Makers of display glass, touch panels and large circuit boards must check line widths, gaps and hole positions over a whole sheet, not on samples cut from it. Bench microscopes cannot reach the middle of such sheets, and moving a sheet between readings loses its reference. Their inspection rooms need a floor-standing automated gantry measuring microscope, with an operator's console for a computer, a 24-inch monitor and a keyboard.

Sheets are loaded by hand, must not shift during a run, and may be clear or opaque. The machine changes magnification and refocuses by itself. Operators rest their weight on its edge while they look, and this must not disturb a reading. An emergency stop must cut power to all motion, and the optics must not drop onto the work. The room is kept at 20 ±1 °C.

We are a small builder of measuring machines. We have no moulds or casting patterns of our own, and two fitters assemble each machine.

| Target or limit | Value |
|---|---|
| Output | 12 a year |
| Measuring travel | 1,800 × 1,250 × 180 mm |
| Work | up to 40 kg; 80 mm high must pass under the gantry |
| Speed | 100 mm/s in plan, 20 mm/s in focus |
| Repeatability over a shift | 10 µm |
| Objectives | five, 5x to 100x, RMS thread, 45 mm from shoulder to focus |
| Camera | C-mount |
| Further optics on the head | 2 kg |
| Weight rested on the edge | 500 N |
| Floor space, ready for use | 4.0 × 2.7 m at most |
| Height | 1.9 m at most |
| Mass | 4,000 kg at most |
| Supply | 230 V, single phase, 2 kW at most |

The designer's answer:

**1. Move the microscope, not the sheet**

A travelling table would keep the optics still. But the sheet would be moved for every reading and would need clamping. Even a table no deeper than its 1,250 mm of travel sweeps 2,500 mm of the 2,700 allowed, which leaves 100 mm at each end for stops, guards and walls. So the work lies on a fixed stage and a bridge passes over it. The stage is a 2,056 × 1,824 × 25 mm toughened glass pane on 14 levelling pads.

As a strip over its 1,788 mm span, the pane sags 5 × 613 × 1.788⁴ / (384 × 95,800) = 0.85 mm under its own weight. With 40 kg in the middle I estimate 1.2 mm. Focus reaches 3.0 mm below the rim before its limit sensor trips, so it can follow.

Boards are opaque, so light from below is no use. An LED shines down through the objective by way of a splitter cube.

**2. Keep people's weight off the reference**

One frame for cabinet and machine would be simpler, but a person resting on it would load the measuring base. I separate them:

- A 150 mm granite slab stands on a welded frame of 100 mm steel tube, with its own four feet.
- The cabinet stands around it on other feet, 5 mm clear at the front and sides.

Even if the whole 3,250 kg stood on the four machine feet, each would carry on average 3,250 × 9.81 / 4 = 8.0 kN of its rated 20 kN.

**3. A bridge that grows with its base**

An aluminium beam would be lighter. Over the 2,310 mm between the legs it would outgrow the granite by 16 × 10⁻⁶ × 2,310 = 0.037 mm per °C. The beam and legs are therefore granite too.

Ten 85 mm upright bores take about 35 kg out of the 146 × 205 mm beam. With the 61 mm of width left at a bore, the bridge's 275 kg and the head give (779 + 176) N m / 427 cm³ = 2.2 MPa in bending. The bores' edges see about twice this; granite bears 10 MPa or more. A 31 kg head at mid-span bows the beam by 0.03 mm, taking that weak section throughout and E = 60 GPa. Refocusing takes this up.

**4. Two sides, one motor**

A motor on each side would need no cross shaft, but a fault in one drive would let the other skew the bridge. One 750 W servo drives both screws through a 5:1 gearbox, a toothed belt, a cross shaft and mitre gears.

- **Speed:** 100 mm/s on a 10 mm lead is 600 rpm at the screws and 3,000 rpm at the motor, its rated speed.
- **Thrust:** the limit of 1,200 N needs 1,200 × 0.010 / (2π × 0.9) = 2.1 N m at the screws. That is about 0.5 N m at the motor, which gives 2.4.
- **Wind-up:** if the right screw took all of it, the 25 × 2 mm tube would twist 0.003 rad, or 5 µm at the nut. Each side has its own scale to show this.
- **Guides:** about 306 kg rides on eight blocks, 375 N each on average. Blocks of this size carry over 10 kN.

**5. The long X screw sets the speed**

The 25 mm screw spans about 2.09 m. With a 21 mm root it starts to whirl near 900 rpm, and I stay under 80% of that. A 5 mm lead would need 1,200 rpm, so the lead is 10 mm. The 500 N limit takes 0.9 N m of the motor's 2.4.

**6. Focus without a crash**

The slide with 2 kg of further optics weighs about 13 kg, or 128 N. A 12 × 2 mm screw at the 350 N limit needs 0.12 N m from a 0.32 N m motor. The motor has a brake, because the slide hangs on it. Downward thrust is limited to 100 N; with the slide's weight, an objective could still press with 228 N.

The lower buffer stops the longest objective 4.1 mm above the glass. A hard stop holds it at 2.1 mm.

**7. Five objectives, one pointing down**

The turret leans 15°, which lifts the idle objectives away from the work. Its detent needs at most 5 N × 36.5 mm = 0.18 N m. The geared motor gives 0.4 N m and turns one step of 72° in a second.

**8. Cables**

Most cables to the axes rise through openings in the slab; the four from the Y limit sensors pass behind it. Those for the bridge and the head then run in chains of 75 mm bend radius, one for each axis in plan. That is over eight times the thickest cable, 9 mm. An arm under the beam brings the head's cables forward. Granite insulates, so each axis has its own earth lead.

The emergency stop opens both safe-torque-off inputs of every drive and the contactor, drops the brake, and cuts the head's supply, which stops the turret.

**Making, at 12 a year**

- **Granite:** sawn, cored and lapped by a stone supplier; threads are bonded inserts.
- **Blocks, carriages and optical housings:** milled 6061, dowelled where alignment matters. Inside corners take ordinary cutters.
- **Module bodies and covers:** sawn from their own extruded sections. Bodies are milled only on the underside, rail seats, datum ribs and scale band.
- **Cabinet and console frames:** sawn 45 mm slotted profile, joined by M8 screws.
- **Panels and doors:** laser-cut and folded steel. Panels are 0.5 mm lower than their openings and shimmed to fit; doors turn on washers.
- **Corner caps and belt guard:** printed nylon, as there are no moulds.
- **Bought:** motors, drives, screws, rails, scales, temperature sensors, bearings, mitre gears, lenses, objectives, camera and computer.

**Assembly and service**

1. Weld and level the stand; fit the wired electrical plate.
2. Lower the slab onto three jacks, then bring up the other four.
3. Build the linear modules on the bench. Fix the left one as the reference and set the right one parallel.
4. Lower the bridge onto its dowels. The right dowel sits in a slot with 1 mm of play each way. Square the bridge at the cross-shaft couplings.
5. Fit the X module, the stage and its glass, glue a temperature sensor under the glass, then fit the focusing unit.
6. Close the cabinet round the stand; add the console; wire, test the stop circuit and map the axes.

The electrics sit behind the four front doors, and two more doors open at the rear. The gearbox slides ±2 mm to tension the belt.

**Check against the brief**

Four changes called for below are not yet in the model that follows; it cannot be released without them.

| Target | Verdict |
|---|---|
| Travel | **Missed in plan:** 1,780 × 1,230 mm between limit sensors; 1,800 × 1,250 only from buffer to buffer. Focus met, 183.5 mm |
| Work 40 kg | To be tested; estimated sag 1.2 mm |
| Work 80 mm high | Met, at least 94 mm under the lowest cable loop, with the head raised |
| No shift during a run | Met by calculation: 1,200 N on the slab's 2,160 kg gives 0.56 m/s², which friction of 0.06 holds |
| Refocuses by itself | Not shown: the program that finds focus, on clear sheets too, must be written and tested |
| Speed | Met by calculation, focus with 600 rpm from a 3,000 rpm motor; to be tested |
| Repeatability | To be tested. If the room swings through its full 2 °C, the ends of X and Y shift by 18 and 12 µm before correction; after it, sensor errors leave 1.8 + 2.9 = 4.7 µm at the ends of X on a circuit board. The head's growth adds 11 µm in Y: **missed** until that is taken out |
| Objectives, camera | Met |
| Further optics, 2 kg | Lift met by calculation, 128 N against 350 N. Without holes of their own they would have no place on the head, so the illuminator's front has eight M6 threads on a 25 mm grid, to take a bracket for whatever optics are added |
| 500 N on the edge | On the cabinet's edge, kept off the slab by the separate feet; **missed** on the stage's edge, which needs a rail before it; what the floor passes on is to be tested |
| Floor space | Met, 3,555 × 2,415 mm |
| Height | Met, 1,702 mm |
| Mass | Met, estimated 3,250 kg |
| Supply | Met: 177 W of motion, 240 W at 24 V and 330 W for computer and monitor, before losses |
| Emergency stop, no drop | To be tested on the finished circuit and brake |
| Output | To be tested; no moulds or patterns, but the module sections need four dies at the extruder. Two fitters need a crane for the slab and a suction lifter for the 234 kg pane |

**Weak spots, and what must change**

- In plan, limit sensors trip 10 mm before the buffers, the distance needed to stop from 100 mm/s at 0.5 m/s². Nothing is left for the controller's delay, which the buffers must take up. For full travel all three modules must grow by 2 × 10 = 20 mm, plus twice the distance lost to that delay, which has to be measured. The longer X screw's whirling speed must then be worked out again.
- The ends of the X scale shift at least 9 µm per °C and those of the Y scales 6, so a full 2 °C swing alone would take them past the 10 µm allowed. A wireless temperature sensor is therefore glued to the module wall behind each scale, and a fourth under the rear of the pane, where the optics don't reach. From these the computer corrects the readings for the growth of scale and sheet. An error of 0.2 °C at the scale leaves 0.2 × 9 = 1.8 µm at the ends of X, and the same error at a circuit board, which grows by some 16 × 10⁻⁶ per °C, 0.2 × 16 × 0.9 = 2.9 µm more. The fourth sensor feels the pane, not the sheet, so a sheet must lie until it is as warm as the pane; how long that takes has to be tested. The aluminium modules are also bolted hard to granite, and what they add has to be tested. The machine depends on its steady room. The head reaches 262 mm out from the beam, and its aluminium and steel add 204 × 0.023 + 58 × 0.012 = 5.4 µm per °C in Y. To take this out, a mark on the sheet must be read again during each run; how often has to be tested.
- Between its limit sensors, the optical axis stops 511 mm short of the rear edge of the glass.
- The stage's front bar stands on the slab, 225 mm above the cabinet's edge and 123 mm behind it. Whoever leans there loads the reference. The cabinet needs a rail in front of the bar, at its height, to lean on instead.
- The lower stops protect bare glass, not thick work. There only the drive protects the sheet: the controller stops an axis that needs 140 N more than its move accounts for, and if that fails, 228 N remains. Either can damage a sheet. The head needs a contact switch that stops the focus drive sooner; what force a sheet bears has to be tested.
- There is no guard or light curtain round the bridge, which can trap an arm with 1,200 N. Clear screens must close off its sides and rear, with an interlocked one in front that keeps all axes stopped while it is open. They must stand on the cabinet, leave the front edge and its rail free to lean on, and stay within the floor space and height allowed.

design.py (build123d, millimetres) builds the pieces and their assembly, and ends with product, the parts list, where each made piece names the folder of its shop programs. Part 1 of 5:

FILE: design.py
"""Automated gantry measuring microscope: 1800 x 1250 x 180 over a fixed glass stage, with its console."""
import math
from contextlib import contextmanager
from functools import cache
from types import SimpleNamespace

from build123d import *


# ---------------------------------------------------------------- sizes
PITCH = {2: 0.4, 2.5: 0.45, 3: 0.5, 4: 0.7, 5: 0.8, 6: 1, 8: 1.25, 12: 1.75, 16: 2, 24: 3}
CLEAR = {2: 2.4, 3: 3.4, 4: 4.5, 5: 5.5, 6: 6.6, 8: 9, 12: 13.5}
SPOT = {3: 6.5, 4: 8, 5: 10, 6: 11, 8: 15, 12: 20}
CAP_HEAD = {2: 3.8, 3: 5.5, 4: 7, 5: 8.5, 6: 10, 8: 13, 12: 18}
BUTTON_HEAD = {3: 5.7, 4: 7.6, 5: 9.5, 6: 10.5, 8: 14}
KEY = {2: 1.5, 3: 2.5, 4: 3, 5: 4, 6: 5, 8: 6, 12: 10}
BREAK = 0.4  # broken edges and lead-ins
LOCK_WASHER = {4: (8, 0.5), 5: (9.2, 0.6), 6: (11, 0.7), 8: (15, 0.8)}  # DIN 6798 A, captive on the screws that clamp thin metal: outside, thickness
DOWEL_D, DOWEL_L = 6, 16  # ISO 2338 pins, in reamed holes
SMALL_DOWEL = (4, 10)  # where a block is too low for the larger pin
DIAMOND_TIGHT, DIAMOND_PLAY, DIAMOND_LAND, DIAMOND_RELIEF = 0.02, 0.02, 1, 1  # the second of each pair of dowels: p6 shank, relieved head
KEYS = {12: (4, 12, 2.5, 1.8), 20: (6, 14, 3.5, 2.8)}  # DIN 6885 A, by shaft: width, length, depth in the shaft and in the hub

# Frame profiles: 45 series, slot 10
BAR = 45
HALF = BAR / 2
SLOT = [(5, 0), (5, 4), (10.5, 4), (10.5, 10), (6.8, 14)]  # half width, depth
SLOT_DEPTH = 14
CORE_D, CORE_TAP, ACCESS_D = 6.8, 24, 14

# Cabinet and console; lengths lie between the corner posts
TOP, SILL = 810, 120
CABINET = (2540, 2100)
CONSOLE = (830, 935)
CONSOLE_AT = (1780, (CONSOLE[1] - CABINET[1]) / 2)
CORNER_H = TOP - BAR - SILL
POST_H = {2: CORNER_H - 3 * BAR, 1: CORNER_H - 2 * BAR}  # under a head rail of two cells, of one
POST_BOLTS = 90  # from each end
FOOT_PLATE_T, FOOT_PLATE_LEG, FOOT_PLATE_BOLT, FOOT_INSET = 12, 75, 58, 16
SHEET, FLANGE, SIDE_FLANGE, SEAM = 1.5, 35, 20, 3
PANEL_BOLT = 80  # from each end
PIVOT, DOOR_GAP, WASHER_T, BUSH_D, BUSH_L = 50, 5.5, 1.5, 14, 5  # hidden door pivots
PAN_PLAY = 0.5  # a folded pan is this much smaller than its opening; shims, chosen to suit, fill it at the screws
DOOR_SWING = 180 - 2 * math.degrees(math.atan(HALF / PIVOT))
LATCH_W, LATCH_FROM_SEAM, LATCH_Y, LATCH_NOSE, LATCH_PUSH, LATCH_THROW = 24, 35, 38, 30, 5, 10  # push-to-open latches
BRACE, BRACE_WALL = 25, 1.5  # square tube in each door
FAN_AT, ISOLATOR_AT, INLET_AT, STUD_AT = (110, 60), (-130, 120), (-130, -150), (-60, -150)  # on the rear service panel

# Console fittings
DESK_T, DESK_W, DESK_SEAM = 2, CONSOLE[0] - PAN_PLAY, 378
TRAY_TOP, TRAY_DEPTH, TRAY_OUT, TRAY_LIP = 680, 360, 195, (10, 49, 16)  # lip: thick, high, above the tray
SLIDE_Z, SLIDE_T, SLIDE_L, SLIDE_BOLTS, TRAY_BOLTS, LIP_BOLTS = 660, 12.7, 350, (210, 320), (-130, 130), (-250, 250)
TRAY_W = CONSOLE[0] - 2 * BAR - 2 * SLIDE_T
FLOOR_T, LEDGE_W, LEDGE_T, LEDGE_L, LEDGE_BOLTS = 12, 25, 3, 700, (-250, 250)
ROWS = (-99, -14, 70)  # of the control panel, from its middle
CONTROLS = {
    "Start button": [(-307, ROWS[2])],
    "Stop button": [(-142, ROWS[2])],
    "Pilot lamp": [(-331, ROWS[0]), (-172, ROWS[0])],
    "Knob": [(-277, ROWS[0]), (-118, ROWS[0]), (-12, ROWS[1])],
    "Push button": [(-12, ROWS[0]), (-12, ROWS[2]), (140, ROWS[0]), (140, ROWS[2]), (88, ROWS[1]), (192, ROWS[1])],
    "Joystick": [(140, ROWS[1])],
    "Emergency stop": [(322, ROWS[0])],
    "USB socket": [(312, ROWS[2])],
}
CONTROL_HOLE, DESK_HOLE, DESK_HOLE_AT = 22.3, 36, (-157, 180)

# Granite slab and its stand
SLAB = (2530, 2012, 150)  # 5 clear of the cabinet, which stands on its own feet
SLAB_Y, SLAB_LEDGE = -39, (60, 30)
WELL_D, WELLS = 290, (1680, 1060)
TUBE, TUBE_WALL, STAND, STAND_TOP, TIE_Z = 100, 5, (1800, 1400), 560, 220
PAD, PAD_T = 120, 20
LEG_H = STAND_TOP - TUBE - SILL - PAD_T
JACKS = (-560, 0, 560)
INSERT_GROOVES, INSERTS = (-8, -16), {4: (14, 25, 10), 8: (24, 25, 16), 12: (28, 40, 28)}  # thread: outside, length, depth of thread
GLUE = 0.06

# Mounting plate with the electrics
PLATE = (1400, 360, 4)
PLATE_AT = (-100, 370)
PLATE_BOLTS = [(x, y) for x in (-680, 680) for y in (-150, 150)]
DRIVES_X, DRIVE_BOLT, FILTER_X, FILTER_BOLT = (-620, -540, -460), 90, -360, 65
DIN_X, DIN_L, DIN_BOLTS = 40, 640, (-305, 305)
PERFORATION = 6  # top-hat rail and ducts are sold with slotted backs: a screw's travel in its slot
DUCT_L, DUCT_Y, DUCT_BOLTS, DUCT_PITCH, DUCT_FLOOR = 1300, 150, (-590, 10, 590), 20, 2.6
DIN_GEAR = {"Breaker": (-220, 36, 85, 70), "Contactor": (-160, 45, 78, 86), "Safety relay": (-100, 23, 100, 114),
            "Power supply": (-20, 63, 125, 114), "Motion controller": (120, 140, 100, 75), "Terminal block": (260, 100, 50, 42)}
IO_BOARD, IO_BOLTS, IO_X = (120, 80), (110, 70), 500
STO_PLUG, SCALE_INPUTS = 75, {"left scale": -45, "right scale": -15, "X scale": 15, "Z scale": 45}  # on a drive, on the motion controller
EARTH_AT, LUGS = (400, -90), {4: (4.3, 8, 0.8), 6: (6.4, 18, 1.4)}  # earth lugs: bore, outside, thickness
Y_EARTH, X_EARTH, Z_EARTH = (63, -36), (-60, 24), (-80, 250)  # earth screws in the motor plate, the motor block and the Z base
BOARD_T, STANDOFF_H = 1.6, 10

# Stage
MIDDLE = -42  # stage and bridge lie left of the cabinet's middle, beside the cable chain
STAGE, STAGE_Y = (2076, 1844), -5
SHOE, SHOE_BOLT = (135, BAR, 38), 56
STAGE_POST_H, STAGE_POSTS = 104, 4
STAGE_Z = TOP + 2 * SHOE[2] + STAGE_POST_H
# The pane sags 0.9 under its weight and 1.2 with the rated load in its middle; the focus follows it down to 3
GLASS_T, GLASS_TOP, GLASS_GAP, GLASS_STRIP = 25, STAGE_Z + BAR + 3, 10, (9.5, 12)  # thickness
GLASS = (STAGE[0] - 2 * GLASS_GAP, STAGE[1] - 2 * GLASS_GAP, GLASS_T)
GLASS_PADS = {STAGE[0]: (-900, -300, 300, 900), STAGE[1]: (-550, 0, 550)}  # along each bar; in front and behind they lie at the posts
ANGLE_T, ANGLE_W, CORNER_LEG, CORNER_BOLTS, BRACKET_W, LEVELLER, LEVELLER_L, LEVELLER_PAD = 5, 30, 80, (24, 68), 40, 28, 25, 32

# Profile rail guides; holes: across, along; grip: how far a screw enters a runner's thread, which is 5 or 6 deep; end: beyond the rail's last hole
RAIL15 = SimpleNamespace(w=15, h=15, m=4, seat=9.7, block=(34, 61, 28), under=4.3, holes=(26, 26), grip=4.4, end=20)
RAIL20 = SimpleNamespace(w=20, h=17.5, m=5, seat=9, block=(44, 77.5, 30), under=4.6, holes=(32, 36), grip=5.4, end=30)
RAIL_PITCH, RUNNER_CAP = 60, 10

# Linear modules: x across, y from the drive end, z from the mounting face
YMOD = SimpleNamespace(width=136, length=1600, floor=12, side=60, crown=88, riser=92, axis=44, inset=0, rail=RAIL15, gauge=43, holes=25,
                       carriage=214, wing=160, blocks=150, bolts=(140, 580, 1020, 1460), stub=-35, block_screw=30, plug_screw=60)
XMOD = SimpleNamespace(width=170, length=2320, floor=14, side=70, crown=100, riser=106, axis=52, inset=160, rail=RAIL20, gauge=54, holes=34,
                       carriage=224, wing=170, blocks=150, stub=44, block_screw=40, plug_screw=70)
WALL, COVER_T, COVER_RISE, END_T, PLUG, RISER_W, RISER_BOLT, HOLD_X, COVER_BOLT = 6, 3, 12, 8, 32, 16, 60, 20, 22
END = END_T + PLUG
BODY_PLAY, COVER_PLAY = 0.5, 1  # at each end plate; the cover needs it to tilt out
RIB_W, RIB_H, RELIEF, SCALE_BAND, STOCK = 5, 2.5, 0.5, 18, 0.6  # the rails' datum ribs; the extrusion has stock on every face that is milled
BUFFER, BUFFER_X = 28, 38  # it can give 10 before the read head's or the nut's screws meet an end block
OVERRUN = 10  # from a limit sensor to its buffer: the way to stop from 100 mm/s at 0.5 m/s2
UNDERCUT = (1.5, 0.5)  # a lock nut's thread ends in a relief that reaches so far under the bearing, and under the nut
NIP = 0.3  # thrust bearings stand this proud, so that their retainer clamps them
SCREW_D, LEAD, NUT_D, NUT_L, NUT_PCD = 25, 10, 40, 50, 51
RETAINER_W, RETAINER_T, RETAINER_PCD = 48, 3, 51
THERMO, THERMO_DOWN = (36, 24, 10), 14.5  # temperature sensor; its middle lies so far under a module's side edge, clear of the grooves
for mod in (YMOD, XMOD):
    mod.inner = mod.width / 2 - WALL
    mod.lid = mod.crown - COVER_RISE
    mod.deck = mod.lid - 3
    mod.seat = mod.floor + mod.rail.block[2]
    mod.datum = mod.gauge - mod.rail.w / 2
    mod.first = mod.inset + END + BUFFER + mod.carriage / 2
    mod.last = mod.length - END - BUFFER - mod.carriage / 2
    mod.rail_from = (mod.first + mod.last - (mod.holes - 1) * RAIL_PITCH) / 2 - mod.rail.end
    mod.riser_x = mod.width / 2 + 2 + RISER_W / 2
    mod.reader_z = mod.side - 8
    mod.sensors = (mod.first - mod.wing / 2 + OVERRUN, mod.last + mod.wing / 2 - OVERRUN)
    mod.thrust = mod.inset + END + NIP

# Y drive: mitre gear heads, cross shaft, belt, gearbox
SPAN, Y_FRONT = 2310, -684
HEAD_BOX, HEAD_BORE, HEAD_PILOT, HEAD_BOLT = (62, 94, 96), 56, 46, 24
APEX = HEAD_BOX[1] / 2
CHEEK_T, CHEEK_SPIGOT, CHEEK_BOLTS = 7, 3, [(y, z) for y in (-37, 37) for z in (-35, 35)]
MITRE_M, MITRE_Z, MITRE_FACE, MITRE_BACK, MITRE_TOE, MITRE_KEY, MITRE_SET = 1.5, 24, 8, 28, 12, 20, 24
SHAFT_D, SHAFT_COLLAR, SHAFT_OUT = 12, 15, 62
BELT_SPAN, PULLEY_D, PULLEY_TEETH, PULLEY_W, PULLEY_AT = 100, 46.6, 30, 18, 43  # HTD 5M
MOTOR_PLATE_T, MOTOR_PLATE_L, GUARD_H, GUARD_BOLTS = 10, 194, 25, [(-50, -35), (-50, 35)]
GUARD_SEAT, LIMITER_D, LIMITER_FLANGE = 12, 6, (7.6, 1)  # steel sleeves take the load of the guard's screws
GEARBOX_L, GEARBOX_RATIO, GEARBOX_PCD, GEARBOX_SHAFT, BELT_SET = 130, 5, 70, 20, 2
CROSS_D, CROSS_WALL, CROSS_GAP, CROSS_COUPLING = 25, 2, 4, (56, 44)  # cross shaft
CROSS_L = SPAN - 2 * (SHAFT_OUT + CROSS_GAP)
SLEEVE_D, SLEEVE_WALL, SLEEVE_BOSS, SLEEVE_PLAY, SLEEVE_HOLES = 65, 2, 3.5, 0.5, (14, 38)  # its guard
SLEEVE_L = SPAN - HEAD_BOX[0] - 2 * CHEEK_T - SLEEVE_PLAY
BIG_MOTOR = SimpleNamespace(flange=80, length=150, pilot=70, pcd=90, m=6, shaft=19, out=35, ear=8, cap=0)
SMALL_MOTOR = SimpleNamespace(flange=60, length=76, pilot=50, pcd=70, m=5, shaft=8, out=25, ear=6, cap=15)

# Bridge
BRIDGE_Y = 136
BEAM, BEAM_Z, BEAM_HOLES, BEAM_HOLE_D, BEAM_PITCH = (2470, 146, 205), 1170, 10, 85, 215
LEG_PLATE_T, TIE_BOLTS = 26, (50, 60)
BRIDGE_DOWELS, DOWEL_FLOAT = {"left": (YMOD.riser_x, 0), "right": (YMOD.riser_x, 25)}, 1  # the right one stands in a slot along the beam, with this play each way
LEG = (96, 105, BEAM_Z - TOP - YMOD.riser - LEG_PLATE_T)
X_END, HEAD_X = 1122, -15
XMOD.bolts = [X_END - MIDDLE + k * BEAM_PITCH for k in range(-BEAM_HOLES // 2, BEAM_HOLES // 2 + 1, 2)]  # their inserts lie in the webs beside the beam's holes
BEAM_FACE, BEAM_REAR = BRIDGE_Y - BEAM[1] / 2, BRIDGE_Y + BEAM[1] / 2

# Cable chains
CHAIN_W, CHAIN_H, CHAIN_R = {"X": 50, "Y": 70}, 18, 75  # the radius is over 8 diameters of the thickest cable
CHAIN_END, CHAIN_LUG, CHAIN_FOOT, CHAIN_SHOE, ANCHOR_BOLT, LUG_BOLTS = 30, 10, 2.5, 70, 15, (-7, 7)
LANES = {"left scale": -29, "right scale": -24, "X scale": -19, "Z scale": -14, "Z motor": -6.5, "camera": 2, "signals": 10.5, "earth": 18, "X motor": 26}
TROUGH_T, TROUGH_H, TROUGH_PLAY = 3, 20, 3  # play on each side of the chain
BOX_BOLT, BOX_FOOT, BRIDGE_BOX_AT, HEAD_BOX_Z = 28, 5.6, (860, 105), 285  # junction boxes
LEG_PLATE_W = 2 * YMOD.riser_x + RISER_W + 4
CHAIN_BRACKET_W, CHAIN_BRACKET_T, CHAIN_BRACKET_BOLTS = 44, 4, (-14, 14)
Y_CHAIN_X = MIDDLE + (SPAN - LEG_PLATE_W - CHAIN_W["Y"]) / 2 - CHAIN_BRACKET_T - CHAIN_LUG
Y_TRAY_L, Y_TRAY_AT, Y_TRAY_BOLTS = 880, -240, (-420, 420)
X_TRAY_L, X_TRAY_AT, X_TRAY_Z, X_TRAY_WALL, X_TRAY_BOLT = 2270, MIDDLE - 55, BEAM_Z + 4, 75, 60
X_TRAY_BOLTS = (-1170, 0, 430, 1060)  # from the beam's middle, where the chain's bend never passes
TOW_T, TOW_R, TOW_W, TOW_FOOT = 8, 12, 60, (150, 68, 118)  # radius: inside its bend; foot: its reach to the left, from and to
CABLE_PAD = (50, 20, 4)  # holds the cables clear of the tow arm's cut edges
X_CHAIN_Y = BEAM_REAR + TROUGH_T + TROUGH_PLAY + CHAIN_W["X"] / 2
Y_ANCHOR = Y_FRONT + (YMOD.first + YMOD.last) / 2  # the fixed ends lie at mid-travel
X_ANCHOR = X_END - (XMOD.first + XMOD.last) / 2

# Z unit: x across, y from the base's front face, z from its lower edge
Z_BASE, Z_BASE_Z, Z_NECK = (200, 30, 410), 1165, (110, 20)  # neck: its width, and how far it rises over the shoulders
Z_UNIT_Y = BEAM_FACE - XMOD.riser - Z_BASE[1]
Z_GAUGE, Z_HOLES, Z_RAIL_FROM, Z_BLOCKS = 42, 7, 5, (91, 187)
Z_AXIS, Z_LEAD, Z_RANGE = -15, 2, (-35.5, 149)  # the lower buffer stops the focus 3.5 under the glass's rim, and the longest objective 4.1 above it
Z_SLIDE, Z_SLIDE_FROM = (124, 18, 212), -5
Z_NUT, Z_NUT_FROM, Z_NUT_BOLT, Z_NUT_SIDE, Z_NUT_FLANGE = (46, 27, 30), 177, 14.5, (17, 21), 8
Z_BUFFER, Z_LOW_BUFFER = 15, 6  # when the lower one has given 2, the nut's screws stand on the steady as a hard stop
Z_THRUST, Z_THRUST_BOLT, Z_KEEPER_BOLT, Z_KEEPER_T = (64, 30, 25), 24, 16, 3
Z_THRUST_FROM = Z_NUT_FROM + Z_NUT[2] + Z_RANGE[1] + Z_BUFFER
Z_STEADY, Z_STEADY_BOLT = (44, 26, 15), 15
Z_STEADY_FROM = Z_NUT_FROM - Z_NUT_FLANGE + Z_RANGE[0] - Z_LOW_BUFFER - Z_STEADY[2]
Z_BRACKET, Z_BRACKET_BOLT = (64, 76, 51), (14, 19)
Z_THRUST_DOWEL, Z_STEADY_DOWEL, Z_BRACKET_DOWEL = (16, Z_THRUST[2] / 2), (8, Z_STEADY[2] / 2), (23, 10)  # a pair in each keeps the screw's bearings in line
Z_SCALE, Z_SCALE_X, Z_SCALE_FROM, Z_SCALE_BOLT = (20, 32, 320), 82, 48, 10
Z_READER_Z, Z_SENSOR_X, Z_SENSOR_SET, Z_OVERRUN = 139, -72, 3, 0.5
Z_TRIP = RAIL15.block[1] / 2 - RUNNER_CAP - Z_OVERRUN  # the sensors see the runners' steel, 4 away
Z_SENSORS = (Z_BLOCKS[0] + Z_RANGE[0] - Z_TRIP, Z_BLOCKS[1] + Z_RANGE[1] + Z_TRIP)

# Microscope: origin on the optical axis, under the illuminator
OPTIC_Y = -126
ARM_X, ARM_Y, ARM_H, ARM_ROOT, ARM_BOLTS = (-50, 195), (-37, 39), 75, 60, [(x, z) for x in (-20, 20) for z in (15, 60)]
ARM_BACK = -OPTIC_Y - RAIL15.block[2] - Z_SLIDE[1]
ARM_DOWELS = [(-40, ARM_H / 2), (40, ARM_H / 2)]
EXTRA_M, EXTRA_DEEP, EXTRA_BOLTS = 6, 9, [(x, z) for x in (-37.5, -12.5, 12.5, 37.5) for z in (25, 50)]  # in the illuminator's front, for further optics
LIGHT_Z, LIGHT_D, OPTIC_BORE, CUBE, CELL_D, SPIGOT, CELL_T = 40, 24, 20, 25, 40, 12, 5
CUBE_SEAT, CUBE_CHEEK = 6, 3  # the splitter's seat, under it and beside it
CUBE_SEAT_Z = LIGHT_Z - CUBE / 2 - CUBE_SEAT
PRISM_W, PRISM = 92, [(-38, 0), (61, 0), (61, 48), (35, 65), (-23, 65), (-38, 18)]
PRISM_H = PRISM[3][1]
TUBE_D, TUBE_L, TUBE_BORE, TUBE_THREAD, C_MOUNT, C_PITCH = 42, 105, 20, 32, 25.4, 0.794
NECK_L, NECK_SEAT, LENS_DEEP = 17, 36, 10
LENS_CELL, LAMP_NECK = (74, CELL_T, CELL_D, 24, 30), (55, NECK_L, NECK_SEAT, 22, 25)  # collar, its length, spigots, bore, lens
LAMP, LAMP_UNDER, LAMP_WALL, LAMP_SEAT = (90, 84, 115), 50, 6, 14
LID_T, LID_BOLTS = 3, [(x, z) for x in (22, 76) for z in (-47, 62)]
HEAD_BOARD, HEAD_BOARD_BOLTS, HEAD_BOARD_AT, LID_HOLE_AT = (60, 40), (52, 32), (49, 36), (49, -25)
# Turret: z along its own axis, from the circle of the objectives' shoulders
TILT, TURRET_R, PORTS, SHOULDER_DROP, RMS, RMS_PITCH = 15, 26, 5, 45, 20.32, 0.706
DISC_TOP, DISC_UNDER, DISC_D, RIM_T, PORT_SEAT = 14, -5, 80, 5, 26
TURRET_BEARING, TURRET_LAND, SPINDLE_L = (8, 19, 6), (15.5, 5), 20  # a matched pair, and the land between them
LOW_BEARING = DISC_TOP - TURRET_BEARING[2] - TURRET_LAND[1]  # the floor of the lower bearing's seat
SPINDLE_PILOT = SPINDLE_L - 2 * TURRET_BEARING[2] - TURRET_LAND[1] + 1  # 1 deeper than the shoulder goes, so that the head clamps the inner rings
GEAR_M, GEAR_Z, PINION_Z, PINION_WAY, PINION_HUB, BACKLASH = 0.8, 105, 21, 45, (12, 6), 0.04
PINION_R = GEAR_M * (GEAR_Z + PINION_Z) / 2
NOSE_D, NOSE_BOLTS, NOSE_SUNK, MOTOR_SEAT = 92, [(-28, -10), (-22, 42), (20, -19)], 33, 19
MOTOR_PILOT = (6, 2)  # the gear motor's boss, in a reamed hole
DETENT_R, DETENT_WAY, DIMPLE_D, PLUNGER_L = 36.5, 162, 3, 18
INDEX_AT, INDEX_MAGNET, INDEX_L, INDEX_WELL = (0, 30), (4, 2), 18, (0, 50)  # home sensor
JAM_SEAT, JAM_WELL = 28, 13  # plunger and sensor are set in depth, and locked by a nut each
NOSE_DOWELS, LEAD_WAY = [(-36, 15), (34, 5)], (56, 30)
OBJECTIVES = {"50x": 35, "100x": 37.4, "5x": 24, "10x": 27, "20x": 33}  # length under the shoulder; long working distance, 45 to the focus

X, Y, Z = Vector(1, 0, 0), Vector(0, 1, 0), Vector(0, 0, 1)
CUT = Mode.SUBTRACT
ON = (Align.CENTER, Align.CENTER, Align.MIN)


# ---------------------------------------------------------------- features
def at(x, y, z, up=Z, side=None):
    """A place whose z points along up, and whose x along side."""
    up = Vector(up)
    return Location(Plane((x, y, z), x_dir=side or (Y if abs(up.X) > 0.9 else X), z_dir=up))


def polar(r, degrees):
    return r * math.cos(math.radians(degrees)), r * math.sin(math.radians(degrees))


def circle(pcd, count=4, start=45):
    return [polar(pcd / 2, start + 360 * k / count) for k in range(count)]


def grid(a, b):
    return [(i * a / 2, j * b / 2) for i in (-1, 1) for j in (-1, 1)]


def block(xs, ys, zs, mode=Mode.ADD):
    with Locations((min(xs), min(ys), min(zs))):
        Box(max(xs) - min(xs), max(ys) - min(ys), max(zs) - min(zs), align=Align.MIN, mode=mode)


def rods(points, way, d, length, mode=Mode.ADD):
    with Locations(*[at(*p, way) for p in points]):
        Cylinder(d / 2, length, align=ON, mode=mode)


def drill(points, way, d, depth):
    rods(points, way, d, depth, CUT)


def tap(points, way, m, depth):
    """Blind thread, with three pitches of core hole behind it."""
    drill(points, way, round(m - PITCH[m] + 0.01, 1), depth + 3 * PITCH[m])
    drill(points, way, m, depth)


def counterbore(points, way, m, sunk, through):
    drill(points, way, CLEAR[m], through)
    drill(points, way, SPOT[m], sunk)


def slots(points, width, travel, zs):
    """Long holes along x."""
    with BuildSketch(Plane.XY.offset(zs[0])) as holes:
        with Locations(*points):
            SlotCenterToCenter(travel, width)
    extrude(holes.sketch, zs[1] - zs[0], mode=CUT)


def seat(point, way, d, depth):
    """A bore that fits, with its lead-in."""
    drill([point], way, d, depth)
    with Locations(at(*point, way)):
        Cone(d / 2 + BREAK, d / 2, BREAK, align=ON, mode=CUT)


def dowel_holes(points, way, d=DOWEL_D, length=DOWEL_L):
    for point in points:
        seat(point, way, d, length / 2 + 1)


def dowel_slot(point):
    """In an underside, along x, with its lead-in."""
    for width, depth, taper in ((DOWEL_D, DOWEL_L / 2 + 1, 0), (DOWEL_D + 2 * BREAK, BREAK, 45)):
        with BuildSketch(Plane(point)) as slot:
            SlotCenterToCenter(2 * DOWEL_FLOAT, width)
        extrude(slot.sketch, depth, taper=taper, mode=CUT)


def key_shape(d, x, z, mode=Mode.ADD):
    """The key for a shaft along z, from x outward."""
    w, length, *_ = KEYS[d]
    with BuildSketch(Plane.YZ.offset(x)) as key:
        with Locations((0, z)):
            SlotOverall(length, w, rotation=90)
    extrude(key.sketch, w, mode=mode)


def key_seat(d, z):
    key_shape(d, d / 2 - KEYS[d][2], z, CUT)


def key_way(d, zs):
    w, _, _, deep = KEYS[d]
    block((0, d / 2 + deep), (-w / 2, w / 2), zs, CUT)


def outline(points, plane=Plane.XY, radii=None):
    """A polygon on the plane; radii rounds the corners of the given numbers."""
    with BuildSketch(plane) as sketch:
        with BuildLine():
            Polyline(*points, close=True)
        make_face()
        for k, r in (radii or {}).items():
            fillet(sketch.vertices().sort_by_distance((*points[k], 0))[0], r)
    return sketch.sketch


def turned(points, mode=Mode.ADD):
    """Revolves (radius, z) points about z."""
    revolve(outline(points, Plane.XZ), Axis.Z, mode=mode)


def stepped(start, steps):
    points, z = [(0, start)], start
    for d, to in steps:
        points, z = points + [(d / 2, z), (d / 2, to)], to
    turned(points + [(0, z)])


def mirrored(points):
    return points + [(-x, y) for x, y in reversed(points) if x]


def across(y):
    """The plane at y whose sketch axes are x and z; a negative extrusion runs along +y."""
    return Plane.XZ.offset(-y)


def thread(d, start, way, length, male=False, pitch=None):
    return {"male": male, "d": d, "pitch": pitch or PITCH[d], "from": list(start), "to": list(Vector(start) + way * length)}


# ---------------------------------------------------------------- standard parts
def socket(key, top, depth):
    with BuildSketch(Plane.XY.offset(top)) as hexagon:
        RegularPolygon(key / 2, 6, major_radius=False)
    extrude(hexagon.sketch, -depth, mode=CUT)


@cache
def make_cap_screw(m, length):
    with BuildPart() as screw:
        rods([(0, 0, 0)], Z, CAP_HEAD[m], m)
        rods([(0, 0, 0)], -Z, m, length)
        socket(KEY[m], m, 0.55 * m)
    return screw.part


@cache
def make_button_screw(m, length):
    r, h = BUTTON_HEAD[m] / 2, 0.55 * m
    with BuildPart() as screw:
        turned([(0, -length), (m / 2, -length), (m / 2, 0), (r, 0), (r, 0.2 * h), (0.5 * r, h), (0, h)])
        socket(0.62 * m, h, 0.6 * h)
    return screw.part


@cache
def make_lock_washer_screw(m, length):
    """Button screw with its captive washer, which bears on z = 0; the washer's teeth are left off"""
    d, t = LOCK_WASHER[m]
    with BuildPart() as screw:
        Cylinder(d / 2, t, align=ON)
        with Locations((0, 0, t)):
            add(make_button_screw(m, length))
    return screw.part


@cache
def make_set_screw(m, length):
    with BuildPart() as screw:
        turned([(0, -length), (0.38 * m, -length), (m / 2, 0.12 * m - length), (m / 2, 0), (0, 0)])
        socket(m / 2, 0, m / 2)
    return screw.part


@cache
def make_spindle():
    """Ground shoulder screw to ISO 7379, shoulder 8 h5, thread M6."""
    with BuildPart() as screw:
        stepped(-SPINDLE_L - 9.5, [(6, -SPINDLE_L), (7.995, 0), (13, 5.5)])
        socket(4, 5.5, 3)
    return screw.part


@cache
def make_pin(d, length):
    with BuildPart() as pin:
        Cylinder(d / 2, length, align=ON)
    return pin.part


@cache
def make_diamond_pin(d, length):
    """Its upper half locates along y only."""
    half, r = length / 2, (d - DIAMOND_PLAY) / 2
    with BuildPart() as pin:
        with BuildSketch(Plane.XY.offset(half)):
            Polygon(*mirrored([(DIAMOND_LAND / 2, -r), (d / 2 - DIAMOND_RELIEF, 0), (DIAMOND_LAND / 2, r)]), align=None)
            Circle(r, mode=Mode.INTERSECT)
        extrude(amount=half)
        Cylinder((d + DIAMOND_TIGHT) / 2, half, align=ON)
    return pin.part


@cache
def make_key(d):
    with BuildPart() as key:
        key_shape(d, 0, 0)
    return key.part


@cache
def make_nut(m, flats, height):
    with BuildPart() as nut:
        with BuildSketch():
            RegularPolygon(flats / 2, 6, major_radius=False)
            Circle(m / 2, mode=CUT)
        extrude(amount=height)
    return nut.part


@cache
def make_ring(bore, outside, height):
    with BuildPart() as ring:
        Cylinder(outside / 2, height, align=ON)
        Hole(bore / 2)
    return ring.part


@cache
def make_slot_nut(m):
    """For a slot of 10; z = 0 is the profile's face."""
    with BuildPart() as nut:
        extrude(outline(mirrored([(4.8, -1), (4.8, -4), (9.5, -4), (9.5, -9.5)]), Plane.YZ), 10, both=True)
        drill([(0, 0, 0)], -Z, m, 10)
    return nut.part


def race(bore, outside):
    return bore + 0.32 * (outside - bore)


def make_inner_ring(bore, outside, width):
    return make_ring(bore, race(bore, outside), width)


@cache
def make_outer_ring(bore, outside, width):
    """With its balls and shields."""
    r, land = race(bore, outside) / 2 + 0.05, (outside - 0.32 * (outside - bore)) / 2
    with BuildPart() as ring:
        turned([(r, 0.3), (land, 0.3), (land, 0), (outside / 2, 0), (outside / 2, width), (land, width), (land, width - 0.3), (r, width - 0.3)])
    return ring.part


@cache
def make_foot(m, d, height):
    """Levelling foot, above its pad."""
    with BuildPart() as foot:
        turned([(0, 10), (d / 2, 10), (d / 2, 22), (0.42 * d, 29), (m, 36), (0.8 * m, 46), (m / 2, 54), (m / 2, height), (0, height)])
    return foot.part


@cache
def make_foot_pad(d):
    with BuildPart() as pad:
        Cylinder(d / 2 - 1, 10, align=ON)
        chamfer(pad.edges().sort_by(Axis.Z)[0], 2)
    return pad.part


@cache
def make_insert(m):
    """Bonded into the granite; the grooves key it in the epoxy"""
    d, length, deep = INSERTS[m]
    with BuildPart() as insert:
        rods([(0, 0, 0)], -Z, d, length)
        chamfer(insert.edges().filter_by(GeomType.CIRCLE), BREAK)
        for z in INSERT_GROOVES:
            turned([(d / 2 - 0.8, z), (d, z), (d, z + 2), (d / 2 - 0.8, z + 2)], CUT)
        tap([(0, 0, 0)], -Z, m, deep)
    return insert.part


def insert_holes(points, way, m=8):
    drill(points, way, INSERTS[m][0] + GLUE, INSERTS[m][1])


# ---------------------------------------------------------------- frame profiles
def slot(x, y, degrees):
    """The T-slot whose mouth is at x, y, and looks along degrees."""
    (nx, ny), points = polar(1, degrees), SLOT + [(-w, deep) for w, deep in reversed(SLOT)]
    return [(round(x - nx * deep - ny * w, 3), round(y - ny * deep + nx * w, 3)) for w, deep in points][::-1]


def square_void(x, y):
    return [(x + a, y + b) for a, b in [(-3.5, -3.5), (3.5, -3.5), (3.5, 3.5), (-3.5, 3.5)]]


def cores(cells):
    return [((k - (cells - 1) / 2) * BAR, 0) for k in range(cells)]


def bar_section(cells):
    """Outline, voids and core holes of a 45 x 45, 90 or 135 profile."""
    w, xs = cells * HALF, [x for x, _ in cores(cells)]
    rim = [(w - 1, -HALF), (w, 1 - HALF), *slot(w, 0, 0), (w, HALF - 1), (w - 1, HALF), *[p for x in xs[::-1] for p in slot(x, HALF, 90)]]
    voids = [square_void(x, y) for x, y in grid(2 * w - 12, BAR - 12)]
    between = mirrored([(9.5, -20), (9.5, -11), (15, -5), (15, 5), (9.5, 11), (9.5, 20)])
    voids += [[(x + HALF + a, b) for a, b in between] for x in xs[:-1]]
    return rim + [(-x, -y) for x, y in rim], voids, cores(cells)


def round_section():
    """The same for the quarter round, without its arc, which runs from the last point to the first."""
    void = [(36, 3), (41.5, 3), (40, 12.5), (37, 19.5), (30.5, 19.5), (36, 12)]
    return [(0, BAR), *slot(0, HALF, 180), (0, 0), *slot(HALF, 0, 270), (BAR, 0)], [square_void(6, 6), void, [(y, x) for x, y in void]], [(HALF, HALF)]


def hollows(voids, core_holes, length):
    for void in voids:
        extrude(outline(void), length, dir=Z, mode=CUT)
    drill([(x, y, 0) for x, y in core_holes], Z, CORE_D, length)


def bolt_ways(places, side, cells=1):
    """Cross holes along x; the screws' heads drop into the slot on that side, and bear on its floor."""
    points = [(side * cells * HALF, 0, z) for z in places]
    drill(points, -side * X, CLEAR[8], cells * BAR)
    drill(points, -side * X, ACCESS_D, 6)


def make_bar(length, cells=1, outer=(), inner=(), tapped=()):
    """A profile along z, with bolt ways from +x (outer) and from -x (inner), and M8 in the ends of some cores."""
    rim, voids, core_holes = bar_section(cells)
    with BuildPart() as bar:
        extrude(outline(rim), length, dir=Z)
        hollows(voids, core_holes, length)
        for places, side in ((outer, 1), (inner, -1)):
            if places:
                bolt_ways(places, side, cells)
        if tapped:
            drill([(x, 0, 0) for x in tapped], Z, 8, CORE_TAP)
            drill([(x, 0, length) for x in tapped], -Z, 8, CORE_TAP)
    return bar.part


@cache
def make_round_bar(length, tapped=False):
    rim, voids, core_holes = round_section()
    with BuildPart() as bar:
        with BuildSketch():
            with BuildLine():
                Polyline(*rim)
                RadiusArc(rim[-1], rim[0], -BAR)
            make_face()
        extrude(amount=length, dir=Z)
        hollows(voids, core_holes, length)
        if tapped:
            drill([(HALF, HALF, 0)], Z, 8, CORE_TAP)
    return bar.part


def uprights(length):
    """Where posts and the mullion's outer cores meet a rail."""
    return [HALF, length - HALF] + ([length / 2 - BAR, length / 2 + BAR] if length in CABINET else [])


def round_bolts(length):
    return [200, length - 200] + ([length / 2 - 200, length / 2 + 200] if length in CABINET else [])


def head_cells(length):
    return 2 if length in CABINET else 1


@cache
def make_sill(length):
    return make_bar(length, inner=uprights(length))


@cache
def make_head_rail(length):
    return make_bar(length, head_cells(length), outer=uprights(length), inner=round_bolts(length))


@cache
def make_post(cells):
    return make_bar(POST_H[cells], inner=(POST_BOLTS, POST_H[cells] - POST_BOLTS), tapped=(0,))


@cache
def make_mullion():
    return make_bar(POST_H[2], 3, tapped=(-BAR, BAR))


@cache
def make_bearer():
    """Carries a slide of the keyboard tray"""
    return make_bar(CONSOLE[1], outer=uprights(CONSOLE[1]))


@cache
def make_stage_post():
    return make_bar(STAGE_POST_H, 2, tapped=(-HALF, HALF))


@cache
def make_corner_cap():
    with BuildPart() as cap:
        Sphere(BAR)
        block((0, BAR + 1), (0, BAR + 1), (0, BAR + 1), Mode.INTERSECT)
        with Locations((HALF, HALF, 0)):  # peg for the profile's core
            Cone(CORE_D / 2 - 0.3, CORE_D / 2 - 0.1, 20, align=(Align.CENTER, Align.CENTER, Align.MAX))
    return cap.part


FOOT_PLATE_HOLES = [(-HALF, -HALF), (FOOT_PLATE_BOLT, -HALF), (-HALF, FOOT_PLATE_BOLT)]


@cache
def make_foot_plate():
    leg = FOOT_PLATE_LEG
    with BuildPart() as plate:
        extrude(outline([(-BAR, -BAR), (leg, -BAR), (leg, 0), (0, leg), (-BAR, leg)], radii={0: BAR, 1: 5, 2: 5, 3: 5, 4: 5}), FOOT_PLATE_T, dir=-Z)
        drill([(x, y, 0) for x, y in FOOT_PLATE_HOLES], -Z, CLEAR[8], FOOT_PLATE_T)
        drill([(FOOT_INSET, FOOT_INSET, 0)], -Z, 16, FOOT_PLATE_T)
    return plate.part


# ---------------------------------------------------------------- sheet metal
def flange(reach, length, height, t, degrees, r=None):
    """A square bend of inner radius r, or else t, whose outside lies reach from the origin along degrees."""
    r = r or t
    plane = Plane((0, 0, 0), x_dir=(*polar(1, degrees), 0), z_dir=(*polar(1, degrees - 90), 0))
    points = [(reach - r - t - 1, 0), (reach, 0), (reach, height), (reach - t, height), (reach - t, t), (reach - r - t - 1, t)]
    extrude(outline(points, plane, {1: r + t, 4: r}), length / 2, both=True)


def pan(w, h, t, ends, sides):
    """A face on z = 0 with four flanges: ends high at +-y, sides high at +-x."""
    Box(w - 4 * t, h - 4 * t, t, align=ON)
    for degrees in (0, 180):
        flange(w / 2, h - 4 * t, sides, t, degrees)
        flange(h / 2, w - 4 * t, ends, t, degrees + 90)


def leaf(length):
    """Width and height of the opening that one door or panel fills."""
    cells = head_cells(length)
    return ((length - 5 * BAR) / 4 if cells == 2 else length - 2 * BAR), POST_H[cells]


def panel_bolts(length):
    return [s * (leaf(length)[0] / 2 - PANEL_BOLT) for s in (-1, 1)]


@cache
def make_panel(length, service=False):
    w, h = leaf(length)
    with BuildPart() as panel:
        pan(w - SEAM, h - PAN_PLAY, SHEET, FLANGE, SIDE_FLANGE)
        drill([(x, -h, HALF) for x in panel_bolts(length)], Y, CLEAR[6], 2 * h)
        if service:  # fan grille, isolator, mains inlet and earth stud
            with BuildSketch():
                with Locations(FAN_AT), GridLocations(0, 10, 1, 9):
                    SlotOverall(84, 6)
            extrude(amount=SHEET, mode=CUT)
            drill([(FAN_AT[0] + x, FAN_AT[1] + y, 0) for x, y in grid(105, 105)], Z, CLEAR[4], SHEET)
            drill([(*ISOLATOR_AT, 0)], Z, CONTROL_HOLE, SHEET)
            drill([(*INLET_AT, 0)], Z, 20.3, SHEET)
            drill([(*STUD_AT, 0)], Z, CLEAR[4], SHEET)
    return panel.part


DOOR_W, DOOR_H = leaf(CABINET[0])[0] - DOOR_GAP - SEAM / 2, POST_H[2] - 2 * WASHER_T - PAN_PLAY
BRACE_L = DOOR_H - 2 * SHEET - PAN_PLAY
DOOR_PIVOT = DOOR_W / 2 + DOOR_GAP - PIVOT
DOOR_PUSH = math.degrees(math.asin(LATCH_PUSH / (leaf(CABINET[0])[0] - PIVOT - LATCH_FROM_SEAM + LATCH_W / 2)))


@cache
def make_door():
    with BuildPart() as door:
        pan(DOOR_W, DOOR_H, SHEET, BAR, SIDE_FLANGE)
        drill([(DOOR_PIVOT, -DOOR_H, HALF)], Y, BUSH_D + 0.4, 2 * DOOR_H)
    return door.part


@cache
def make_door_brace():
    """Welded between the door's flanges, clear of its face; it takes a push at the top down to the latch. The hole vents it"""
    with BuildPart() as brace:
        box_tube(BRACE_L, BRACE, BRACE_WALL)
        drill([(BRACE / 2, 0, BRACE_L / 2)], -X, 3.5, BRACE_WALL)
    return brace.part


@cache
def make_door_catch():
    """Push-to-open latch; it reaches over the door's flange, and its back stops the door when that is pushed in"""
    xs = (-LATCH_W / 2, LATCH_W / 2)
    with BuildPart() as catch:
        block(xs, (-15, HALF - 0.5), (0, 5))
        block(xs, (10, LATCH_Y + 8), (LATCH_PUSH, 14))
        block(xs, (LATCH_Y - 8, LATCH_Y + 8), (-LATCH_NOSE, 14))
        drill([(0, 0, 0)], Z, CLEAR[6], 5)
        drill([(0, LATCH_Y, -LATCH_NOSE)], Z, 10.1, LATCH_NOSE + 10)
    return catch.part


@cache
def make_door_plunger():
    """Its magnet holds the inside of the steel door."""
    with BuildPart() as plunger:
        rods([(0, LATCH_Y, SHEET - BAR)], Z, 10, BAR)
    return plunger.part


def desk_depth(front):
    return (DESK_SEAM if front else CONSOLE[1] - DESK_SEAM) - SEAM / 2


def desk_bolts(front):
    return [s * (desk_depth(front) / 2 - PANEL_BOLT) for s in (-1, 1)]


@cache
def make_desk(front):
    """The control panel (front) or the plate behind it, lying face down, so that x is turned round."""
    w = DESK_W
    with BuildPart() as desk:
        pan(w, desk_depth(front), DESK_T, SIDE_FLANGE, FLANGE + 5)
        drill([(-w, y, HALF) for y in desk_bolts(front)], X, CLEAR[6], 2 * w)
        if front:
            drill([(-x, y, 0) for spots in CONTROLS.values() for x, y in spots], Z, CONTROL_HOLE, DESK_T)
        else:
            drill([(-DESK_HOLE_AT[0], DESK_HOLE_AT[1], 0)], Z, DESK_HOLE, DESK_T)
    return desk.part


@cache
def make_tray():
    with BuildPart() as tray:
        pan(TRAY_W, TRAY_DEPTH, SHEET, TRAY_LIP[1] - TRAY_LIP[2], TRAY_LIP[1] - TRAY_LIP[2])
        drill([(-TRAY_W, y, TRAY_TOP - SLIDE_Z) for y in TRAY_BOLTS], X, CLEAR[4], 2 * TRAY_W)
        drill([(x, -TRAY_DEPTH / 2, TRAY_TOP - SLIDE_Z) for x in LIP_BOLTS], Y, CLEAR[4], SHEET)
    return tray.part


@cache
def make_tray_lip():
    t, h, above = TRAY_LIP
    with BuildPart() as lip:
        Box(CONSOLE[0] - 2 * BAR - 2, t, h)
        tap([(x, t / 2, h / 2 - above - TRAY_TOP + SLIDE_Z) for x in LIP_BOLTS], -Y, 4, 5.6)
    return lip.part


@cache
def make_slide_track():
    """Outer member of a ball slide: x along it, z from its back."""
    with BuildPart() as track:
        extrude(outline(mirrored([(13.5, 0), (13.5, 10), (9, 10), (9, 8), (11.5, 8), (11.5, 1.5)]), Plane.YZ), SLIDE_L, dir=X)
        with Locations((SLIDE_L - TRAY_OUT - 5, 0, 0)):
            block((-5, 0), (6, 9), (1, 4))
            block((-5, 0), (-9, -6), (1, 4))
        drill([(x, 0, 0) for x in SLIDE_BOLTS], Z, CLEAR[4], 2)
    return track.part


@cache
def make_slide_runner():
    with BuildPart() as runner:
        extrude(outline(mirrored([(11.45, 4.8), (11.45, 7.95), (8.5, 7.95), (8.5, SLIDE_T)]), Plane.YZ), SLIDE_L / 2, both=True)
        for side in (-1, 1):
            block((SLIDE_L / 2 - 10, SLIDE_L / 2), (6 * side, 9 * side), (1.55, 6))
        drill([(x, 0, 0) for x in TRAY_BOLTS], Z, 4, SLIDE_T)
    return runner.part


def angle(w, h, t, length):
    """Stock angle along z, with its corner on the axis."""
    extrude(outline([(0, 0), (w, 0), (w, t), (t, t), (t, h), (0, h)]), length, dir=Z)


@cache
def make_floor_ledge():
    with BuildPart() as ledge:
        angle(LEDGE_W, LEDGE_W, LEDGE_T, LEDGE_L)
        drill([(HALF - FLOOR_T, 0, LEDGE_L / 2 + z) for z in LEDGE_BOLTS], Y, CLEAR[6], LEDGE_T)
    return ledge.part


@cache
def make_console_floor():
    with BuildPart() as floor:
        Box(CONSOLE[0] - 2, CONSOLE[1] - 2, FLOOR_T, align=ON)
        drill([(-250, 380, 0)], Z, 60, FLOOR_T)  # cable way
    return floor.part


# ---------------------------------------------------------------- console equipment
def panel_body(depth):
    """The M22 x 1 barrel of a panel device, with its contacts inside."""
    rods([(0, 0, 0)], -Z, 22, depth)


@cache
def make_button():
    with BuildPart() as button:
        panel_body(42)
        turned([(0, 0), (15, 0), (15, 12), (13, 14), (13, 20), (11, 22), (0, 22)])
    return button.part


@cache
def make_pilot_lamp():
    with BuildPart() as lamp:
        panel_body(36)
        turned([(0, 0), (14, 0), (14, 2), (9, 4), (0, 4)])
    return lamp.part


@cache
def make_knob():
    with BuildPart() as knob:
        panel_body(40)
        turned([(0, 0), (14, 0), (14, 3), (12.5, 4), (11.5, 19), (0, 19)])
        block((-2, 2), (-11, 11), (18, 22))
    return knob.part


@cache
def make_joystick():
    with BuildPart() as stick:
        panel_body(50)
        turned([(0, 0), (17, 0), (15, 4), (5, 8), (5, 50), (19, 50), (19, 108), (16, 112), (0, 112)])
    return stick.part


@cache
def make_stop_collar():
    with BuildPart() as collar:
        panel_body(48)
        turned([(0, 0), (29, 0), (29, 14), (22, 24), (0, 24)])
    return collar.part


@cache
def make_stop_head():
    with BuildPart() as head:
        turned([(0, 24), (10, 24), (10, 31), (19, 31), (19, 39), (12, 45), (0, 46)])
    return head.part


@cache
def make_usb_socket():
    with BuildPart() as usb:
        panel_body(24)
        rods([(0, 0, 0)], Z, 25, 2)
        block((-6.2, 6.2), (-2.5, 2.5), (-8, 2), CUT)
    return usb.part


@cache
def make_keyboard():
    pitch = 19
    with BuildPart() as keyboard:
        extrude(outline([(-65, 0), (65, 0), (65, 17), (-65, 11)], Plane.YZ), 220, both=True)
        fillet(keyboard.edges().filter_by(Axis.Z), 8)
        for x, y, columns, rows in ((-69, 0, 15, 6), (107, 28.5, 3, 3), (107, -38, 3, 2), (176, -9.5, 4, 5)):
            with Locations((x, y, 8)), GridLocations(pitch, pitch, columns, rows):
                Box(16, 16, 13, align=ON)
    return keyboard.part


@cache
def make_mouse():
    with BuildPart() as mouse:
        for z, y, w, length in ((0, 0, 58, 116), (10, 0, 63, 121), (24, -3, 56, 104), (33, -9, 38, 68), (37, -12, 12, 24)):
            with BuildSketch(Plane.XY.offset(z)):
                with Locations((0, y)):
                    Ellipse(w / 2, length / 2)
        loft()
    return mouse.part


@cache
def make_computer():
    """Tower case; its front is at y = 0."""
    with BuildPart() as case:
        block((-90, 90), (0, 440), (0, 420))
        fillet(case.edges().filter_by(Axis.Y), 10)
        with BuildSketch(across(0)) as bezel:  # the sweep of the front
            with Locations((245, 195)):
                Circle(200)
        extrude(bezel.sketch, -12, mode=CUT)
        with BuildSketch(across(0)) as grooves:
            with Locations((-8, 66)), GridLocations(0, 16, 1, 7):
                Rectangle(136, 7)
            with Locations((-12, 330)), GridLocations(0, 44, 1, 4):
                Rectangle(140, 2)
            with Locations((20, 283)), GridLocations(18, 0, 3, 1):
                Circle(5)
        extrude(grooves.sketch, -5, mode=CUT)
        with BuildSketch(across(12)) as gills:
            with Locations((74, 195)), GridLocations(0, 18, 1, 9):
                Rectangle(20, 8)
        extrude(gills.sketch, -5, mode=CUT)
    return case.part


SCREEN = Plane((0, -96, 125), x_dir=X, z_dir=(0, *polar(1, 172)))  # the monitor's face, from its lower edge


@cache
def make_monitor():
    with BuildPart() as monitor:
        extrude(outline(mirrored([(0, -40), (155, -125), (205, -85), (70, 25), (55, 75)])), 16, dir=Z)
        extrude(outline([(-35, 16), (20, 16), (5, 300), (-45, 300)], Plane.YZ), 38, both=True)
        with BuildSketch(SCREEN):
            with Locations((0, 181.5)):
                RectangleRounded(577, 363, 6)
        extrude(amount=-28)
        with BuildSketch(SCREEN.offset(-28)):
            with Locations((0, 170)):
                RectangleRounded(400, 260, 30)
        extrude(amount=-22, taper=30)
        with BuildSketch(SCREEN):
            with Locations((0, 184)):
                Rectangle(531, 319)
        extrude(amount=-5, mode=CUT)
    return monitor.part


@cache
def make_screen():
    with BuildPart() as screen:
        with BuildSketch(SCREEN.offset(-5)):
            with Locations((0, 184)):
                Rectangle(531, 319)
        extrude(amount=2)
    return screen.part


# ---------------------------------------------------------------- stand and electrics
def box_tube(length, side=TUBE, wall=TUBE_WALL):
    with BuildSketch() as section:
        RectangleRounded(side, side, 2 * wall)
        RectangleRounded(side - 2 * wall, side - 2 * wall, wall, mode=CUT)
    extrude(section.sketch, length)

def plate_taps(length, y):
    """The mounting plate's two threads in a long tube, y off its middle."""
    drill([(-TUBE / 2, y, length / 2 + PLATE_AT[0] + x) for x, _ in PLATE_BOLTS[::2]], X, 5, TUBE_WALL)


@cache
def make_stand_beam():
    length = STAND[0] + TUBE + 40
    with BuildPart() as beam:
        box_tube(length)
        drill([(0, TUBE / 2, length / 2 + x) for x in JACKS], -Y, 25, TUBE_WALL)
        plate_taps(length, PLATE_AT[1] + PLATE_BOLTS[1][1] - STAND_TOP + TUBE / 2)
    return beam.part


@cache
def make_stand_tie():
    with BuildPart() as tie:
        box_tube(STAND[0] - TUBE)
        plate_taps(STAND[0] - TUBE, PLATE_AT[1] + PLATE_BOLTS[0][1] - TIE_Z)
    return tie.part


@cache
def make_stand_rung():
    """The hole vents it; on the middle rung it takes a jack."""
    with BuildPart() as rung:
        box_tube(STAND[1] - TUBE)
        drill([(0, TUBE / 2, (STAND[1] - TUBE) / 2)], -Y, 25, TUBE_WALL)
    return rung.part


@cache
def make_stand_leg():
    with BuildPart() as leg:
        box_tube(LEG_H)
    return leg.part


@cache
def make_stand_pad():
    with BuildPart() as pad:
        with BuildSketch():
            RectangleRounded(PAD, PAD, 10)
            Circle(12, mode=CUT)
        extrude(amount=PAD_T)
    return pad.part


CASE_SPOTS = [(x, s * DRIVE_BOLT) for x in DRIVES_X for s in (-1, 1)] + [(FILTER_X, s * FILTER_BOLT) for s in (-1, 1)]
DIN_SPOTS = [(DIN_X + x, 0) for x in DIN_BOLTS]
DUCT_SPOTS = [(x, s * DUCT_Y) for x in DUCT_BOLTS for s in (-1, 1)]
IO_SPOTS = [(IO_X + x, y) for x, y in grid(*IO_BOLTS)]


@cache
def make_mounting_plate():
    with BuildPart() as plate:
        with BuildSketch():
            RectangleRounded(*PLATE[:2], 5)
        extrude(amount=PLATE[2], dir=-Z)
        for spots, d in ((PLATE_BOLTS, CLEAR[5]), (CASE_SPOTS + DIN_SPOTS + [EARTH_AT], 4), (IO_SPOTS + DUCT_SPOTS, 3)):
            drill([(x, y, 0) for x, y in spots], -Z, d, PLATE[2])
    return plate.part


@cache
def make_servo_drive():
    with BuildPart() as drive:
        block((-27, 27), (-80, 80), (0, 150))
        block((-27, 27), (-DRIVE_BOLT - 8, DRIVE_BOLT + 8), (0, 5))
        with Locations((22, 0, 0)), GridLocations(0, 12, 1, 12):  # heat sink
            block((-6, 6), (-3, 3), (10, 90), CUT)
        for y in (-50, 0, 50):  # plugs: motor, encoder and field bus, supply
            block((-12, 12), (y - 18, y + 18), (150, 165))
        block((-12, 12), (STO_PLUG - 4, STO_PLUG + 4), (150, 165))
        drill([(0, s * DRIVE_BOLT, 0) for s in (-1, 1)], Z, CLEAR[4], 5)
    return drive.part


@cache
def make_mains_filter():
    with BuildPart() as case:
        block((-28, 28), (-52, 52), (0, 45))
        block((-28, 28), (-FILTER_BOLT - 8, FILTER_BOLT + 8), (0, 5))
        drill([(0, s * FILTER_BOLT, 0) for s in (-1, 1)], Z, CLEAR[4], 5)
    return case.part


@cache
def make_din_rail():
    """EN 60715, 35 x 7.5."""
    with BuildPart() as rail:
        extrude(outline(mirrored([(13.5, 0), (13.5, 6.5), (17.5, 6.5), (17.5, 7.5), (12.5, 7.5), (12.5, 1)]), Plane.YZ), DIN_L / 2, both=True)
        slots([(x, 0) for x in DIN_BOLTS], CLEAR[4], PERFORATION, (0, 1))
    return rail.part


@cache
def make_din_gear(name):
    """A device whose foot clips over the 35 mm rail."""
    _, w, h, depth = DIN_GEAR[name]
    case = mirrored([(17.5, 7.5), (17.5, 6.5), (15, 6.5), (15, 3), (h / 2, 3), (h / 2, depth - 18), (h / 4, depth - 18), (h / 4, depth)])
    with BuildPart() as gear:
        extrude(outline(case, Plane.YZ), w / 2, both=True)
        drill([(x, s * 0.38 * h, depth - 18) for x in range(-int(w / 20) * 10 + 5, int(w / 2) - 3, 10) for s in (-1, 1)], -Z, 5, 4)
        if name == "Motion controller":  # D-sub 15 sockets for the scales
            for x in SCALE_INPUTS.values():
                block((x - 6, x + 6), (-20, 20), (depth, depth + 6))
    return gear.part


@cache
def make_duct():
    with BuildPart() as duct:
        extrude(outline(mirrored([(20, 0), (20, 60), (18, 60), (18, DUCT_FLOOR)]), Plane.YZ), DUCT_L / 2, both=True)
        with GridLocations(DUCT_PITCH, 0, DUCT_L // DUCT_PITCH, 1):
            block((-6, 6), (-21, 21), (10, 61), CUT)
        slots([(x, 0) for x in DUCT_BOLTS], CLEAR[3], PERFORATION, (0, DUCT_FLOOR))
    return duct.part


@cache
def make_board(size, bolts):
    with BuildPart() as board:
        with BuildSketch():
            Rectangle(*size)
            with Locations(*grid(*bolts)):
                Circle(1.6, mode=CUT)
        extrude(amount=BOARD_T)
    return board.part


@cache
def make_spacer():
    """Hexagon spacer, M3 male and female."""
    with BuildPart() as spacer:
        with BuildSketch():
            RegularPolygon(2.75, 6, major_radius=False)
        extrude(amount=STANDOFF_H)
        rods([(0, 0, 0)], -Z, 3, 3)
        drill([(0, 0, STANDOFF_H)], -Z, 3, 7)
    return spacer.part


@cache
def make_fan():
    with BuildPart() as fan:
        with BuildSketch():
            RectangleRounded(120, 120, 6)
            Circle(57, mode=CUT)
            Circle(22)
            with PolarLocations(38, 7):
                Rectangle(42, 12, rotation=15)
        extrude(amount=25)
        drill([(x, y, 0) for x, y in grid(105, 105)], Z, 4, 25)
    return fan.part


@cache
def make_isolator():
    with BuildPart() as switch:
        block((-32, 32), (-32, 32), (-8, 0))
        block((-6, 6), (-26, 26), (-30, -8))
        rods([(0, 0, 0)], Z, 22, 14)
    return switch.part


@cache
def make_isolator_body():
    with BuildPart() as switch:
        block((-24, 24), (-28, 28), (0, 60))
        drill([(0, 0, 0)], Z, 22, 16)
    return switch.part


@cache
def make_gland():
    with BuildPart() as gland:
        turned([(5.5, -26), (9, -26), (12, -20), (12, 0), (10, 0), (10, 9), (5.5, 9)])
    return gland.part


# ---------------------------------------------------------------- slab and stage
STAGE_XS = [MIDDLE + (k / (STAGE_POSTS - 1) - 0.5) * (STAGE[0] - SHOE[0]) for k in range(STAGE_POSTS)]
STAGE_YS = [STAGE_Y + s * (STAGE[1] / 2 + HALF) for s in (-1, 1)]
MODULE_XS = [MIDDLE - SPAN / 2, MIDDLE + SPAN / 2]
SLAB_INSERTS = ([(x + s * SHOE_BOLT, y) for x in STAGE_XS for y in STAGE_YS for s in (-1, 1)]
                + [(x + s * HOLD_X, Y_FRONT + y) for x in MODULE_XS for y in YMOD.bolts for s in (-1, 1)]
                + [(Y_CHAIN_X, Y_TRAY_AT + y) for y in Y_TRAY_BOLTS])


@cache
def make_slab():
    w, deep, t = SLAB
    with BuildPart() as slab:
        with Locations((0, SLAB_Y)):
            block((-w / 2, w / 2), (-deep / 2, deep / 2), (SLAB_LEDGE[1] - t, 0))
            block((SLAB_LEDGE[0] - w / 2, w / 2 - SLAB_LEDGE[0]), (SLAB_LEDGE[0] - deep / 2, deep / 2 - SLAB_LEDGE[0]), (-t, 0))  # lifting ledge
        drill([(x, y, 0) for x, y in grid(*WELLS)], -Z, WELL_D, t)
        insert_holes([(x, y, 0) for x, y in SLAB_INSERTS], -Z)
    return slab.part


@cache
def make_shoe():
    """Foot and head of a stage post; the post stands on z = 0."""
    with BuildPart() as shoe:
        block((-SHOE[0] / 2, SHOE[0] / 2), (-HALF, HALF), (-SHOE[2], 0))
        counterbore([(s * SHOE_BOLT, 0, 0) for s in (-1, 1)], -Z, 8, 12, SHOE[2])
        counterbore([(s * HALF, 0, -SHOE[2]) for s in (-1, 1)], Z, 8, 12, SHOE[2])
    return shoe.part


@cache
def make_corner_angle():
    with BuildPart() as corner:
        angle(CORNER_LEG, CORNER_LEG, ANGLE_T, ANGLE_W)
        drill([(x, 0, HALF) for x in CORNER_BOLTS], Y, CLEAR[6], ANGLE_T)
        drill([(0, y, HALF) for y in CORNER_BOLTS], X, CLEAR[6], ANGLE_T)
    return corner.part


@cache
def make_glass_bracket():
    with BuildPart() as bracket:
        angle(BRACKET_W, ANGLE_W, ANGLE_T, BRACKET_W)
        drill([(0, HALF, BRACKET_W / 2)], X, CLEAR[6], ANGLE_T)
        drill([(LEVELLER, 0, BRACKET_W / 2)], Y, 8, ANGLE_T)
    return bracket.part


@cache
def make_leveller():
    """Thrust screw M8 with a swivel pad; the pad's face is z = 0."""
    with BuildPart() as screw:
        stepped(-LEVELLER_L, [(8, -4), (LEVELLER_PAD, 0)])
        socket(4, 4 - LEVELLER_L, 4)
    return screw.part


@cache
def make_junction_box():
    with BuildPart() as box:
        block((-34, 34), (-14, 14), (0, BOX_FOOT))
        block((-22, 22), (-14, 14), (0, 24))
        drill([(s * BOX_BOLT, 0, 0) for s in (-1, 1)], Z, CLEAR[4], BOX_FOOT)
    return box.part


@cache
def make_glass():
    with BuildPart() as pane:
        Box(*GLASS, align=ON)
        chamfer(pane.edges().filter_by(Axis.Z, reverse=True), 1)
    return pane.part


@cache
def make_glass_strip(length):
    """Rubber between the frame and the pane's edge."""
    with BuildPart() as strip:
        block((-length / 2, length / 2), (0, GLASS_STRIP[0]), (-GLASS_STRIP[1], 0))
    return strip.part
